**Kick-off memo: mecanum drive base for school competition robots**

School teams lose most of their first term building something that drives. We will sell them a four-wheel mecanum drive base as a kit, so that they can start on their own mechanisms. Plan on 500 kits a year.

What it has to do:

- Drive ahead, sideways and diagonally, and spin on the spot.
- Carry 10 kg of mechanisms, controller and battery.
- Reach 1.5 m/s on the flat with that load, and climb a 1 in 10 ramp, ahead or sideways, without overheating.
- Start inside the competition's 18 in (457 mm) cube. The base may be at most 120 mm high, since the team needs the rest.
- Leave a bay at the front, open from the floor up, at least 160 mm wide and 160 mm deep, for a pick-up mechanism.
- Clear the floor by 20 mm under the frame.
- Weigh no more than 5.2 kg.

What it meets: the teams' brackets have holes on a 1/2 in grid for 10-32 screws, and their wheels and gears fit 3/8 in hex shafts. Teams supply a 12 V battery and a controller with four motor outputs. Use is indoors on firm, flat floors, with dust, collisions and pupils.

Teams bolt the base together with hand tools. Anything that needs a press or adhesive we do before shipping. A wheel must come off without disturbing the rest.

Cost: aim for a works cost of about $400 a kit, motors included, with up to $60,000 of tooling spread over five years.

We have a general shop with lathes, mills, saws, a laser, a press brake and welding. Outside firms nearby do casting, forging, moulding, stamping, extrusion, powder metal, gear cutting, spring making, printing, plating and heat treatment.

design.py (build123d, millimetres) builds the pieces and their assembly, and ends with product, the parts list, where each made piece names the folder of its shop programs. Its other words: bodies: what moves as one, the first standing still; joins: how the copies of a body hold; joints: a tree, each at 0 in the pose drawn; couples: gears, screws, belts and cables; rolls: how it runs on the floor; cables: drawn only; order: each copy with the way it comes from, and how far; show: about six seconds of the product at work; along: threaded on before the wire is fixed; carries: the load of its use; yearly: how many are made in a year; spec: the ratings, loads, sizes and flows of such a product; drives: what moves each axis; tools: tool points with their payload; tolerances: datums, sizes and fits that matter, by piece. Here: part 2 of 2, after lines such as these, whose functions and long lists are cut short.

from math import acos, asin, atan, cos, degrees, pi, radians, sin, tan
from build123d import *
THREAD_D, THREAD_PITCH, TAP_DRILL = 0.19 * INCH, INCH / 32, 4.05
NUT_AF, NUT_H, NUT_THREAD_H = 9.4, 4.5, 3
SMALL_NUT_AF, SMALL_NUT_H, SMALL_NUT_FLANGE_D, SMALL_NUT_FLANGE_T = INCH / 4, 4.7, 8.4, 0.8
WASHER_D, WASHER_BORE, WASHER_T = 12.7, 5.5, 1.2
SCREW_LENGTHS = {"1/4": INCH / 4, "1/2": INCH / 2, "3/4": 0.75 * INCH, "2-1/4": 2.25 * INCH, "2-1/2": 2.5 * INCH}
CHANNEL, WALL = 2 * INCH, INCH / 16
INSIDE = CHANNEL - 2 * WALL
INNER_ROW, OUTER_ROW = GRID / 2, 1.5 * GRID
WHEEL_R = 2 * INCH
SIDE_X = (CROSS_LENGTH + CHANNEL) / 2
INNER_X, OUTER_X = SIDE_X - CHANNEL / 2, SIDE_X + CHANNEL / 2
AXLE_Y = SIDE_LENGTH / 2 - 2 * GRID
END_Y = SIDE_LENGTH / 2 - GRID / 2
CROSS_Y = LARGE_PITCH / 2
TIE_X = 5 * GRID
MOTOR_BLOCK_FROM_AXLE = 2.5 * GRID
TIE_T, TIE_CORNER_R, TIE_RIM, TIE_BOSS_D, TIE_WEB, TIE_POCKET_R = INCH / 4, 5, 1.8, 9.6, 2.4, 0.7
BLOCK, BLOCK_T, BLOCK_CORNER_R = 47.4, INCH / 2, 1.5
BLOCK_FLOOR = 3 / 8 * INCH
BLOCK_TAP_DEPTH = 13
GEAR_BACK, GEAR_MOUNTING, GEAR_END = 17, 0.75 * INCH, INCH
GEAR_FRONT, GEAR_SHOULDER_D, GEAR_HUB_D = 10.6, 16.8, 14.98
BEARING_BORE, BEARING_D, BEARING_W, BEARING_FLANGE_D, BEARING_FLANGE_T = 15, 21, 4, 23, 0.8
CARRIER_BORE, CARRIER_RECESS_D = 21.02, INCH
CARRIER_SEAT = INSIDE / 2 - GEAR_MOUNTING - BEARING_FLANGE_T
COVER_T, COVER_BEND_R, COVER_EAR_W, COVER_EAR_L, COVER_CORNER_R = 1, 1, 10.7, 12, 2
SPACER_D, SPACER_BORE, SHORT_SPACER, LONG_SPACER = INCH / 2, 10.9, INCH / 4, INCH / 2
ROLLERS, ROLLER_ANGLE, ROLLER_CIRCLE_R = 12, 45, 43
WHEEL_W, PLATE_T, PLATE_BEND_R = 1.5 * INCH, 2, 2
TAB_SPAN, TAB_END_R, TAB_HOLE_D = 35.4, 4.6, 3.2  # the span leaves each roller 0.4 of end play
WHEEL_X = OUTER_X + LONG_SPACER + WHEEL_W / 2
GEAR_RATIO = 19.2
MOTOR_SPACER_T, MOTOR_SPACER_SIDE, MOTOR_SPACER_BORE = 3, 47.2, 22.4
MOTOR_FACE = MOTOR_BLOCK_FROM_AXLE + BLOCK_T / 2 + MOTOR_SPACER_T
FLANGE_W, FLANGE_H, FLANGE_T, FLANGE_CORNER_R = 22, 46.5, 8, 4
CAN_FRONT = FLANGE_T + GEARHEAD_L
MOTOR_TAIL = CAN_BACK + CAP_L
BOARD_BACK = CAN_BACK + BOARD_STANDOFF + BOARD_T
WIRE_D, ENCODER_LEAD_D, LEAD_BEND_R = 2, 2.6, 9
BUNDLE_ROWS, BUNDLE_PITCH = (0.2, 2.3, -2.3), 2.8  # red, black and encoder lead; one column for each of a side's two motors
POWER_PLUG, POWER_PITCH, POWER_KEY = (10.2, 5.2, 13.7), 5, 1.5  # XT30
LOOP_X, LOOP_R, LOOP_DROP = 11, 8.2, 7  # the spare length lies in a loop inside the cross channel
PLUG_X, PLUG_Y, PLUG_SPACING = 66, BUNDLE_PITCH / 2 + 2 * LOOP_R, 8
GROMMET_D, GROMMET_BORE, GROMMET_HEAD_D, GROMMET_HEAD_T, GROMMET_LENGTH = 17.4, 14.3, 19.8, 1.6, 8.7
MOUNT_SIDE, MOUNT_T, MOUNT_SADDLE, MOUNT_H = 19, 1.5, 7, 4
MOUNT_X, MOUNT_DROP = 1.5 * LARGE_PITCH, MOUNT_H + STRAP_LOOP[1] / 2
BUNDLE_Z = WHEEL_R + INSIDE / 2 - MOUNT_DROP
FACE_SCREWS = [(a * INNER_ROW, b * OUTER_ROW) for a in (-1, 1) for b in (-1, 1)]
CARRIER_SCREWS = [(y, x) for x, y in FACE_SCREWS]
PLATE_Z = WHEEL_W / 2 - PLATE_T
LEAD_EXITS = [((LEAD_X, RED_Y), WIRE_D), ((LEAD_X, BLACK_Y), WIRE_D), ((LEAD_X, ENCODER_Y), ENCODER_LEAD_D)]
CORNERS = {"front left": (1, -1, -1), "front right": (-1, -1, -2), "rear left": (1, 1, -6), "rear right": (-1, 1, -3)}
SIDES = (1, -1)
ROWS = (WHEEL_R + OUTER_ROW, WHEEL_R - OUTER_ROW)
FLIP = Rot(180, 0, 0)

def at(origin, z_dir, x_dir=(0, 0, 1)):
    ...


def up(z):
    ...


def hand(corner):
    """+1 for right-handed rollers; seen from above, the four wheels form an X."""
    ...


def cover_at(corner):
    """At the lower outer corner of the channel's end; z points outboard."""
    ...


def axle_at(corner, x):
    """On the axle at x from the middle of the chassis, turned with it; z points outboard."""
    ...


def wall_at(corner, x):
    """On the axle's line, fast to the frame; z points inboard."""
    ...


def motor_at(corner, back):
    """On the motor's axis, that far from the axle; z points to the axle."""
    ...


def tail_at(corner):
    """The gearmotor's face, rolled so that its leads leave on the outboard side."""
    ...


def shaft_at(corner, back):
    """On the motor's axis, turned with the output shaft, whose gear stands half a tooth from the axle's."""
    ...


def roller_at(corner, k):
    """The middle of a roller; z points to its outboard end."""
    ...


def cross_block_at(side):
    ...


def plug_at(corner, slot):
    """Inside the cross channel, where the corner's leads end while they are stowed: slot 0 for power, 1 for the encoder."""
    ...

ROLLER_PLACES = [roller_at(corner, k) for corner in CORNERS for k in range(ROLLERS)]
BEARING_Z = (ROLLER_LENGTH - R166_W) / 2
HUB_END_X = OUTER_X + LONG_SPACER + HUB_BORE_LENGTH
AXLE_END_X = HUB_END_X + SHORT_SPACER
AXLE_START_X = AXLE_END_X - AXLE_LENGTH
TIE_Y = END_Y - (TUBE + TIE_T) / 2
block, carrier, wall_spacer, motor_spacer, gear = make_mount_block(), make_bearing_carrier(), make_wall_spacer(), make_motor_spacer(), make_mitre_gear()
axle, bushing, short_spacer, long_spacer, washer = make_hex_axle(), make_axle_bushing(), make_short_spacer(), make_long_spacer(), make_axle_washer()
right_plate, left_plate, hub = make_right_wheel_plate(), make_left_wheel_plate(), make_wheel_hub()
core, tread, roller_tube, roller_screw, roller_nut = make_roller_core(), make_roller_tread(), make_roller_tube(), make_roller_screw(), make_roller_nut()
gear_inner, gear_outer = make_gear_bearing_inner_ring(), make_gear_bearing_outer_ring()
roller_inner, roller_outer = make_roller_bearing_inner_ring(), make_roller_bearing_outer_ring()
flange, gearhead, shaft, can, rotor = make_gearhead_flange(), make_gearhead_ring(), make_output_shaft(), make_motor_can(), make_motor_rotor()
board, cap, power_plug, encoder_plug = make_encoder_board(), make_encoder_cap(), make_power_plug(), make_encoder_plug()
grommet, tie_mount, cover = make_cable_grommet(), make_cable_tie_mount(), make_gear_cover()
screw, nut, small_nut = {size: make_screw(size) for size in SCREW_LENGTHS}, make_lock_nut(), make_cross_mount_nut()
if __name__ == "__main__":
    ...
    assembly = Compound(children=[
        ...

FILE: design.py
        *[at((s * TIE_X + x, TIE_Y - TIE_T / 2, WHEEL_R + z), (0, -1, 0)) * screw["3/4"] for s in SIDES for x, z in FACE_SCREWS],  # Tie plate screw
        *[at((s * (INNER_X + WALL), END_Y, ROWS[0]), (s, 0, 0)) * screw["1/2"] for s in SIDES],  # Upper brace screw
        *[at((s * (INNER_X + WALL), e * END_Y, ROWS[1]), (s, 0, 0)) * wall_spacer for s, e, _ in CORNERS.values()],  # Wall spacer
        *[cover_at(c) * cover for c in CORNERS],  # Gear cover
        *[at((s * (OUTER_X + COVER_T), END_Y, ROWS[1]), (s, 0, 0)) * screw["2-1/2"] for s in SIDES],  # Lower brace screw
        *[at((s * (OUTER_X + COVER_T), -END_Y, ROWS[1]), (s, 0, 0)) * screw["2-1/4"] for s in SIDES],  # Front spacer screw
        *[at((s * INNER_X, -END_Y, ROWS[1]), (-s, 0, 0)) * nut for s in SIDES],  # Lock nut
        *[wall_at(c, OUTER_X - WALL) * carrier for c in CORNERS],  # Bearing carrier
        *[wall_at(c, OUTER_X) * Pos(x, y) * FLIP * screw["1/4"] for c in CORNERS for x, y in CARRIER_SCREWS],  # Carrier screw
        *[wall_at(c, SIDE_X + GEAR_MOUNTING) * gear_outer for c in CORNERS],  # Gear bearing outer ring
        *[wall_at(c, SIDE_X + GEAR_MOUNTING) * gear_inner for c in CORNERS],  # Gear bearing inner ring
        *[axle_at(c, SIDE_X + GEAR_MOUNTING) * FLIP * gear for c in CORNERS],  # Mitre gear
        *[shaft_at(c, GEAR_MOUNTING) * gear for c in CORNERS],  # Mitre gear
        *[motor_at(c, MOTOR_FACE - MOTOR_SPACER_T) * block for c in CORNERS],  # Mount block
        *[motor_at(c, MOTOR_BLOCK_FROM_AXLE) * at((s * CHANNEL / 2, y, 0), (s, 0, 0)) * screw["1/2"] for c in CORNERS for s in SIDES for y in (-OUTER_ROW, OUTER_ROW)],  # Motor block screw
        *[motor_at(c, MOTOR_FACE) * motor_spacer for c in CORNERS],  # Motor spacer
        *[motor_at(c, MOTOR_FACE - MOTOR_SPACER_T - BLOCK_FLOOR) * Pos(x, y) * screw["3/4"] for c in CORNERS for x, y in FACE_SCREWS],  # Motor screw
        *[motor_at(c, MOTOR_FACE) * flange for c in CORNERS],  # Gearhead flange
        *[motor_at(c, MOTOR_FACE) * gearhead for c in CORNERS],  # Gearhead ring
        *[motor_at(c, MOTOR_FACE) * can for c in CORNERS],  # Motor can
        *[motor_at(c, MOTOR_FACE) * rotor for c in CORNERS],  # Motor rotor
        *[tail_at(c) * board for c in CORNERS],  # Encoder board
        *[tail_at(c) * cap for c in CORNERS],  # Encoder cap
        *[plug_at(c, 0) * power_plug for c in CORNERS],  # Power plug
        *[plug_at(c, 1) * encoder_plug for c in CORNERS],  # Encoder plug
        *[cross_block_at(s) * up(-WALL) * grommet for s in SIDES],  # Cable grommet
        *[Pos(s * MOUNT_X, CROSS_Y, WHEEL_R + INSIDE / 2) * tie_mount for s in SIDES],  # Cable tie mount
        *[shaft_at(c, MOTOR_FACE) * shaft for c in CORNERS],  # Output shaft
        *[shaft_at(c, GEAR_END + SHORT_SPACER) * short_spacer for c in CORNERS],  # Short spacer
        *[wall_at(c, INNER_X) * bushing for c in CORNERS],  # Axle bushing
        *[axle_at(c, AXLE_START_X) * axle for c in CORNERS],  # Hex axle
        *[axle_at(c, OUTER_X) * long_spacer for c in CORNERS],  # Long spacer
        *[axle_at(c, HUB_END_X) * short_spacer for c in CORNERS],  # Short spacer
        *[place * washer for c in CORNERS for place in (axle_at(c, AXLE_START_X) * FLIP, axle_at(c, AXLE_END_X))],  # Axle washer
        *[place * up(WASHER_T) * screw["1/2"] for c in CORNERS for place in (axle_at(c, AXLE_START_X) * FLIP, axle_at(c, AXLE_END_X))],  # Axle screw
        *[axle_at(c, WHEEL_X) * hub for c in CORNERS],  # Wheel hub
        *[axle_at(c, WHEEL_X) * Rot(turn, 0, 0) * up(PLATE_Z) * right_plate for c in CORNERS if hand(c) > 0 for turn in (180, 0)],  # Right wheel plate
        *[axle_at(c, WHEEL_X) * Rot(turn, 0, 0) * up(PLATE_Z) * left_plate for c in CORNERS if hand(c) < 0 for turn in (180, 0)],  # Left wheel plate
        *[place * core for place in ROLLER_PLACES],  # Roller core
        *[place * tread for place in ROLLER_PLACES],  # Roller tread
        *[place * up(z) * roller_outer for place in ROLLER_PLACES for z in (-BEARING_Z, BEARING_Z)],  # Roller bearing outer ring
        *[place * up(z) * roller_inner for place in ROLLER_PLACES for z in (-BEARING_Z, BEARING_Z)],  # Roller bearing inner ring
        *[place * up(-TAB_SPAN / 2) * roller_tube for place in ROLLER_PLACES],  # Roller tube
        *[place * up(TAB_SPAN / 2 + PLATE_T) * roller_screw for place in ROLLER_PLACES],  # Roller screw
        *[place * FLIP * up(TAB_SPAN / 2 + PLATE_T) * roller_nut for place in ROLLER_PLACES],  # Roller nut
    ])


# ---- The product ----

def copies(piece, first, count=1):
    return [f"{piece}-{k + 1}" for k in range(first, first + count)]


def share(piece, k, count):
    """The k-th set of that many copies."""
    return copies(piece, k * count, count)


def thread(male, start, end, d=THREAD_D, pitch=THREAD_PITCH):
    return {"male": male, "d": round(d, 3), "pitch": round(pitch, 3), "from": list(start), "to": list(end)}


def made(folder, material, finish, **more):
    return {"folder": folder, "material": material, "finish": finish, **more}


def bought_screw(size, grams, lock=""):
    return {"bought": f"socket head cap screw 10-32 x {size} in{lock}", "material": "bolt steel 23MnB4", "finish": "zinc steel", "grams": grams,
            "threads": [thread(True, (0, 0, 0), (0, 0, -SCREW_LENGTHS[size]))]}


def gearmotor(material, finish, grams, **more):
    return {"bought": f"planetary gear motor 37 mm, 12 V, {GEAR_RATIO}:1, 340 rpm, 1.2 N m at stall, 3/8 in hex shaft, encoder",
            "material": material, "finish": finish, "grams": grams, **more}


def ball_bearing(name, grams):
    return {"bought": name, "material": "bearing steel 100Cr6", "finish": "steel", "grams": grams}


def put(what, way=None, travel=None):
    step = {"put": [what] if isinstance(what, str) else what}
    return step if way is None else {**step, "from": [round(v, 6) for v in way], "travel": travel}


def put_by(what, *moves):
    return {**put(what), "path": [list(move) for move in moves]}


def z_of(place):
    return Plane(place).z_dir


GEAR_BEARING = "flanged ball bearing F6702ZZ 15 x 21 x 4"
ROLLER_BEARING = "ball bearing R166ZZ 3/16 x 3/8 x 1/8 in, extended inner ring"
ALUMINIUM, PLATE_STEEL = "aluminium 6061-T6", "mild steel S235"

pieces = {
    "Side channel": made("side_channel", ALUMINIUM, "aluminium"),
    "Cross channel": made("cross_channel", ALUMINIUM, "aluminium"),
    "Brace tube": made("brace_tube", ALUMINIUM, "aluminium"),
    "Mount block": made("mount_block", ALUMINIUM, "aluminium", threads=[
        thread(False, (s * BLOCK / 2, y, BLOCK_T / 2), (s * (BLOCK / 2 - BLOCK_TAP_DEPTH), y, BLOCK_T / 2)) for s in SIDES for y in (-OUTER_ROW, OUTER_ROW)]),
    "Bearing carrier": made("bearing_carrier", ALUMINIUM, "aluminium"),
    "Tube plug": made("tube_plug", "PA6-GF30", "black plastic"),
    "Tie plate": made("tie_plate", "PA6-GF30", "black plastic"),
    "Wall spacer": made("wall_spacer", "PA6", "#e9e4d8 plastic"),
    "Motor spacer": made("motor_spacer", "aluminium 5052-H32", "aluminium"),
    "Gear cover": made("gear_cover", "aluminium 5052-H32", "aluminium"),
    "Mitre gear": made("mitre_gear", "sintered steel", "steel"),
    "Hex axle": made("hex_axle", "free-cutting steel 11SMnPb30", "zinc steel"),
    "Axle bushing": made("axle_bushing", "acetal (POM)", "black plastic"),
    "Short spacer": made("short_spacer", ALUMINIUM, "aluminium"),
    "Long spacer": made("long_spacer", ALUMINIUM, "aluminium"),
    "Wheel hub": made("wheel_hub", "PA6-GF30", "black plastic"),
    "Right wheel plate": made("right_wheel_plate", PLATE_STEEL, "zinc steel"),
    "Left wheel plate": made("left_wheel_plate", PLATE_STEEL, "zinc steel"),
    "Roller core": made("roller_core", "PA6-GF30", "black plastic"),
    "Roller tread": made("roller_tread", "TPU", "black rubber"),
    "Roller tube": made("roller_tube", "brass C360", "brass"),
    "Carrier screw": bought_screw("1/4", 2.2, ", with thread lock patch"),
    **{name: bought_screw("1/2", 3) for name in ("Cross channel screw", "Upper brace screw")},
    **{name: bought_screw("3/4", 3.8) for name in ("Cross mount screw", "Tie plate screw")},
    # The screws that turn with an axle or set a mesh are locked: by a dry patch where the team fits them, by thread lock where we do
    **{name: bought_screw("1/2", 3, ", with thread lock patch") for name in ("Motor block screw", "Axle screw")},
    "Motor screw": bought_screw("3/4", 3.8, ", with medium thread lock"),
    "Front spacer screw": bought_screw("2-1/4", 9),
    "Lower brace screw": bought_screw("2-1/2", 10),
    "Lock nut": {"bought": "thin nylon-insert lock nut 10-32", "material": "cold-heading steel C10C", "finish": "zinc steel", "grams": 1.5,
                 "threads": [thread(False, (0, 0, 0), (0, 0, NUT_H))]},
    "Cross mount nut": {"bought": "reduced-hex flanged lock nut 10-32, MS21042-3", "material": "alloy steel 42CrMo4", "finish": "zinc steel", "grams": 0.8,
                        "threads": [thread(False, (0, 0, 0), (0, 0, SMALL_NUT_H))]},
    "Axle washer": {"bought": "flat washer No. 10 SAE", "material": "steel DC01", "finish": "zinc steel", "grams": 1},
    "Roller screw": {"bought": "ISO4762 M3x45", "finish": "zinc steel"},
    "Roller nut": {"bought": "ISO10511 M3", "finish": "zinc steel"},
    "Gear bearing inner ring": ball_bearing(GEAR_BEARING, 1.4),
    "Gear bearing outer ring": ball_bearing(GEAR_BEARING, 2.6),
    "Roller bearing inner ring": ball_bearing(ROLLER_BEARING, 0.3),
    "Roller bearing outer ring": ball_bearing(ROLLER_BEARING, 0.6),
    "Gearhead flange": gearmotor(ALUMINIUM, "aluminium", 30, threads=[thread(False, (x, y, 0), (x, y, -FLANGE_T)) for x, y in FACE_SCREWS]),
    "Gearhead ring": gearmotor("steel C45", "blackened steel", 70),
    "Output shaft": gearmotor("steel C45", "steel", 75),
    "Motor can": gearmotor("steel DC01", "zinc steel", 135),
    "Motor rotor": gearmotor("electrical steel M400-50A", "copper", 75),
    "Encoder board": gearmotor("FR4", "green plastic", 3),
    "Encoder cap": gearmotor("ABS", "black plastic", 4),
    "Power plug": {"bought": "in-line plug XT30U-M, 2 ways, 15 A lasting, 30 A peak, on the motor's leads", "material": "PA6", "finish": "black plastic", "grams": 1},
    "Encoder plug": {"bought": "plug JST PHR-4, 4 ways, on the encoder's lead", "material": "PA6", "finish": "white plastic", "grams": 0.4},
    "Cable grommet": {"bought": "nylon snap bushing for a 17.5 hole, 14.3 bore", "material": "PA6", "finish": "white plastic", "grams": 0.9},
    "Cable tie mount": {"bought": "adhesive cable tie mount 19 x 19 with a 2.5 mm cable tie", "material": "PA6", "finish": "white plastic", "grams": 0.9},
}

bodies, joints, couples, drives, joins, wheels = {"frame": []}, [], [], [], [], []
bevel_units, motor_units, roller_units, wheel_units = [], [], [], []
plates_used = {1: 0, -1: 0}

for k, (corner, (side, end, _)) in enumerate(CORNERS.items()):
    def one(piece, skip=0):
        return f"{piece}-{k + skip + 1}"

    wheel, drive_shaft, armature = f"{corner} wheel", f"{corner} output shaft", f"{corner} rotor"
    outward, inward, forward = (side, 0, 0), (-side, 0, 0), (0, end, 0)
    plates = share("Right wheel plate" if hand(corner) > 0 else "Left wheel plate", plates_used[hand(corner)], 2)
    plates_used[hand(corner)] += 1
    washers, axle_screws = share("Axle washer", k, 2), share("Axle screw", k, 2)
    driven_gear, driving_gear = one("Mitre gear"), one("Mitre gear", 4)
    motor_parts = [one(p) for p in ("Gearhead flange", "Gearhead ring", "Motor can", "Motor rotor", "Encoder board", "Encoder cap", "Output shaft")]

    bodies[wheel] = [one("Hex axle"), driven_gear, one("Gear bearing inner ring"), one("Long spacer"), one("Short spacer", 4), one("Wheel hub"), *washers, *axle_screws, *plates,
                     *[c for p in ("Roller tube", "Roller screw", "Roller nut") for c in share(p, k, ROLLERS)], *share("Roller bearing inner ring", k, 2 * ROLLERS)]
    bodies[drive_shaft] = [one("Output shaft"), one("Short spacer"), driving_gear]
    bodies[armature] = [one("Motor rotor")]
    joints += [{"name": wheel, "type": "hinge", "on": "frame", "moves": wheel, "at": [side * (SIDE_X + GEAR_MOUNTING), end * AXLE_Y, WHEEL_R], "axis": [1, 0, 0]},
               {"name": drive_shaft, "type": "hinge", "on": "frame", "moves": drive_shaft, "at": list(motor_at(corner, MOTOR_FACE).position), "axis": [0, 1, 0]},
               {"name": armature, "type": "hinge", "on": "frame", "moves": armature, "at": list(motor_at(corner, MOTOR_FACE + CAN_FRONT).position), "axis": [0, 1, 0]}]
    # Power runs from the rotor through the greased mitre gears to the wheel; the couples are listed from the wheel back
    couples += [{"follows": drive_shaft, "drive": wheel, "ratio": side * end, "between": [driving_gear, driven_gear]},
                {"follows": armature, "drive": drive_shaft, "ratio": GEAR_RATIO, "between": [one("Motor rotor"), one("Output shaft")], "unit": True}]
    # 1.2 N m at stall less 5% in the mitre gears, and about a third of that lasting; 340 rpm with no load is 1.8 m/s
    drives.append({"joint": wheel, "by": [one("Gearhead flange"), one("Output shaft")], "rated": 0.35, "peak": 1.1, "speed": 2040})
    joins += [[one("Gear bearing outer ring"), one("Bearing carrier"), "glue"], [one("Gear bearing inner ring"), driven_gear, "glue"],
              [one("Axle bushing"), f"Side channel-{SIDES.index(side) + 1}", "press"]]
    # The hex carries the torque; medium retaining compound, which a puller breaks, keeps the driving gear against its spacer and fills its play
    joins.append([driving_gear, one("Output shaft"), "glue"])
    wheels.append([wheel, *share("Roller tread", k, ROLLERS)])

    bevel_units.append({"group": f"{corner} bevel unit", "steps": [
        put(one("Bearing carrier")), put([one("Gear bearing outer ring"), one("Gear bearing inner ring")], inward, 10), put(driven_gear, inward, 15)]})
    motor_units.append({"group": f"{corner} motor", "steps": [
        put(motor_parts), put(one("Motor spacer"), forward, 40), put(one("Mount block", 2), forward, 40), put(share("Motor screw", k, 4), forward, 25),
        put(one("Short spacer"), forward, 30), put(driving_gear, forward, 25)]})
    wheel_steps = [put(one("Wheel hub")), put(plates[0], inward, 15), put(plates[1], outward, 15)]

    for r in range(ROLLERS):
        n, place = k * ROLLERS + r, roller_at(corner, r)
        roller, way = f"{corner} roller {r + 1}", z_of(place)
        core_n, tread_n = f"Roller core-{n + 1}", f"Roller tread-{n + 1}"
        outer_rings, inner_rings = share("Roller bearing outer ring", n, 2), share("Roller bearing inner ring", n, 2)
        bodies[roller] = [core_n, tread_n, *outer_rings]
        joints.append({"name": roller, "type": "hinge", "on": wheel, "moves": roller, "at": list(place.position), "axis": list(way)})
        joins += [[tread_n, core_n, "overmould"], *[[outer_ring, core_n, "press"] for outer_ring in outer_rings]]
        roller_units.append({"group": roller, "steps": [
            put(core_n), put(tread_n, way, 36), put([outer_rings[0], inner_rings[0]], -way, 6), put([outer_rings[1], inner_rings[1]], way, 6), put(f"Roller tube-{n + 1}", way, 36)]})
        wheel_steps += [put(f"@{roller}", Plane(place).x_dir, 20), put(f"Roller screw-{n + 1}", way, 47), put(f"Roller nut-{n + 1}", -way, 9)]
    wheel_units.append({"group": wheel, "steps": wheel_steps})

side_units = []
for k, side in enumerate(SIDES):
    steps = [put(f"Side channel-{k + 1}")]
    upper_first = share("Cross mount screw", k, 4)[::side]
    for n, corner in enumerate(CORNERS):
        if CORNERS[corner][0] == side:
            steps += [put_by(f"@{corner} bevel unit", (-side * 5, 0, 0), (0, 0, -50)), put(share("Carrier screw", n, 4), (side, 0, 0), 10),
                      put(f"Axle bushing-{n + 1}", (-side, 0, 0), 8)]
    steps += [put(f"Mount block-{k + 1}", (-side, 0, 0), 15), *[put_by(c, (side * 21, 0, 0), (0, 0, -55)) for c in upper_first],
              put(share("Cross mount nut", k, 4), (-side, 0, 0), 12), put_by(f"Cable grommet-{k + 1}", (side * 15, 0, 0), (0, 0, -45))]
    joins += [[f"Cable grommet-{k + 1}", f"Side channel-{k + 1}", "snap"], [f"Cable tie mount-{k + 1}", "Cross channel-1", "glue"],
              *[[plug, tube, "press"] for plug, tube in zip(share("Tube plug", k, 2), copies("Brace tube", 0, 2))]]
    side_units.append({"group": f"side {k + 1}", "steps": steps})

brace_units = [{"group": f"plugged tube {k + 1}", "steps": [
    put(f"Brace tube-{k + 1}"), *[put(f"Tube plug-{2 * n + k + 1}", (side, 0, 0), 55) for n, side in enumerate(SIDES)]]} for k in range(2)]
brace_units.append({"group": "brace", "steps": [
    put("@plugged tube 1"), put(copies("Tie plate", 0, 2), (0, -1, 0), 10), put("@plugged tube 2", (0, 1, 0), 15), put(copies("Tie plate screw", 0, 8), (0, -1, 0), 22)]})

order = [*bevel_units, *side_units, *brace_units, *motor_units, *roller_units, *wheel_units,
         {"group": "cross", "steps": [put("Cross channel-1"), put(copies("Cable tie mount", 0, 2), (0, 0, -1), 55)]},
         put("@side 1"), put("@cross", (0, 0, 1), 55), put("@side 2", (-1, 0, 0), 25),
         *[put(share("Cross channel screw", n, 2), (0, (-1, 1)[n % 2], 0), 15) for n in range(4)],
         put("@brace", (0, 1, 0), 30)]
for k, side in enumerate(SIDES):
    order.append(put_by(f"Upper brace screw-{k + 1}", (side * 14, 0, 0), (0, 15, 0)))
for k, (corner, (side, end, _)) in enumerate(CORNERS.items()):
    order += [put_by(f"@{corner} motor", (0, -end * 10, 0), (0, 0, -55)),
              *[put(share("Motor block screw", 2 * k + n, 2), (s, 0, 0), 15) for n, s in enumerate(SIDES)]]
order += [put(copies("Wall spacer", 0, 2), (0, -1, 0), 15), put(copies("Wall spacer", 2, 2), (0, 1, 0), 15),
          put(copies("Gear cover", 0, 4), (0, 0, -1), 55)]
for k, side in enumerate(SIDES):
    order += [put(f"Front spacer screw-{k + 1}", (side, 0, 0), 60), put(f"Lock nut-{k + 1}", (-side, 0, 0), 10),
              put(f"Lower brace screw-{k + 1}", (side, 0, 0), 66)]
for k, (corner, (side, _, _)) in enumerate(CORNERS.items()):
    order += [put(f"Hex axle-{k + 1}", (side, 0, 0), 62), put(f"Axle washer-{2 * k + 1}", (-side, 0, 0), 5), put(f"Axle screw-{2 * k + 1}", (-side, 0, 0), 15),
              put(f"Long spacer-{k + 1}", (side, 0, 0), 48), put(f"@{corner} wheel", (side, 0, 0), 40), put(f"Short spacer-{k + 5}", (side, 0, 0), 15),
              put(f"Axle washer-{2 * k + 2}", (side, 0, 0), 10), put(f"Axle screw-{2 * k + 2}", (side, 0, 0), 20)]

for k, corner in enumerate(CORNERS):
    order += [put(f"{plug}-{k + 1}", (0, 0, -1), 55) for plug in ("Power plug", "Encoder plug")[::hand(corner)]]


def lead(corner, exit_at, d, row, finish, plug):
    """From the encoder board through the cap, the grommet, the mount block's bore and the cable tie; then in a loop of spare length to its plug."""
    side, end, _ = CORNERS[corner]
    pad = (tail_at(corner) * up(-BOARD_BACK) * Pos(*exit_at)).position
    column, rise = CROSS_Y + end * BUNDLE_PITCH / 2, -side * end * row
    lane = AXLE_Y - MOTOR_FACE - MOTOR_TAIL - LEAD_BEND_R + (end - 1) * BUNDLE_PITCH / 2
    low = BUNDLE_Z - LOOP_DROP + rise
    back, inward, outward = [0, -end, 0], [-side, 0, 0], [side, 0, 0]
    way = [((pad.X, pad.Y, pad.Z), back), ((pad.X, lane + end * LEAD_BEND_R, pad.Z), back), ((pad.X - side * LEAD_BEND_R, lane, pad.Z), inward),
           *[((side * x, column, WHEEL_R + rise), inward) for x in (INNER_X + WALL + 2 * GROMMET_HEAD_T, INNER_X - BLOCK_FLOOR)],
           *[((side * (MOUNT_X + s * MOUNT_SADDLE / 2), column, BUNDLE_Z + rise), inward) for s in SIDES],
           ((side * LOOP_X, column, low), inward), ((side * (LOOP_X - LOOP_R), column + end * LOOP_R, low), [0, end, 0]),
           ((side * LOOP_X, CROSS_Y + end * PLUG_Y, low), outward), (tuple(plug.position), outward)]
    return {"d": d, "finish": finish, "through": [["frame", list(point), heading] for point, heading in way]}


# The kit has no supply of its own: its leads end in keyed plugs, which go to the team's controller. Beyond the tie each lead has
# 130 of spare length, which is drawn out below or through a hole of the web to a controller on the cross channel.
#   12 V rail: 12 V 3 Ah battery, 20 A blade fuse and main switch; the switch and a lost radio link both cut all four bridges.
#   Each motor (3.5 A lasting, 11 A at a start or stall): one H-bridge, by a red and a black 18 AWG lead (16 A) and the power plug (15 A). Braked by shorting it.
#   The fuse guards only the battery's lead. The controller is set to hold each bridge to 11 A, also in a reversal, and all four to 20 A beyond
#   a start's 0.2 s; it cuts a motor whose encoder stands still for 1 s.
#   3.3 V rail, 10 mA each: the controller's encoder input, by a four-core lead (supply, ground, A, B) and the encoder plug.
cables = [lead(corner, exit_at, d, row, finish, plug) for corner in CORNERS for (exit_at, d), row, finish, plug in zip(
    LEAD_EXITS, BUNDLE_ROWS, ("red plastic", "black plastic", "grey plastic"),
    (plug_at(corner, 0) * Pos(POWER_PITCH / 2, 0), plug_at(corner, 0) * Pos(-POWER_PITCH / 2, 0), plug_at(corner, 1)))]

product = {
    "name": "Mecanum wheel channel chassis, a mobile robot's drive base",
    "yearly": 500,
    "pieces": pieces, "bodies": bodies, "joins": joins, "joints": joints, "couples": couples, "drives": drives, "cables": cables, "order": order,
    "rolls": {"along": [0, -1, 0], "wheels": wheels},
    "tools": [{"on": "Cross channel-1", "at": [0, CROSS_Y, WHEEL_R + CHANNEL / 2], "payload_kg": 10}],
    "show": [{"move": {"roll": 400}, "seconds": 2}, {"move": {"roll": -200}, "seconds": 2.5}, {"move": {"roll": 0}, "seconds": 1.5}],
    "carries": [{"on": ["Side channel-1", "Side channel-2", "Cross channel-1"], "newtons": 100}],
    "tolerances": {"Bearing carrier": {"features": [{"at": [CARRIER_BORE / 2, 0, CARRIER_SEAT / 2], "size": [-0.01, 0.01]}]},
                   "Mitre gear": {"features": [{"at": [GEAR_HUB_D / 2, 0, -BEARING_W / 2], "size": [-0.006, 0.006]}]}},
    "spec": {"size": [406, 444.5, 2 * WHEEL_R], "grams": 4700, "volts": 12},
}
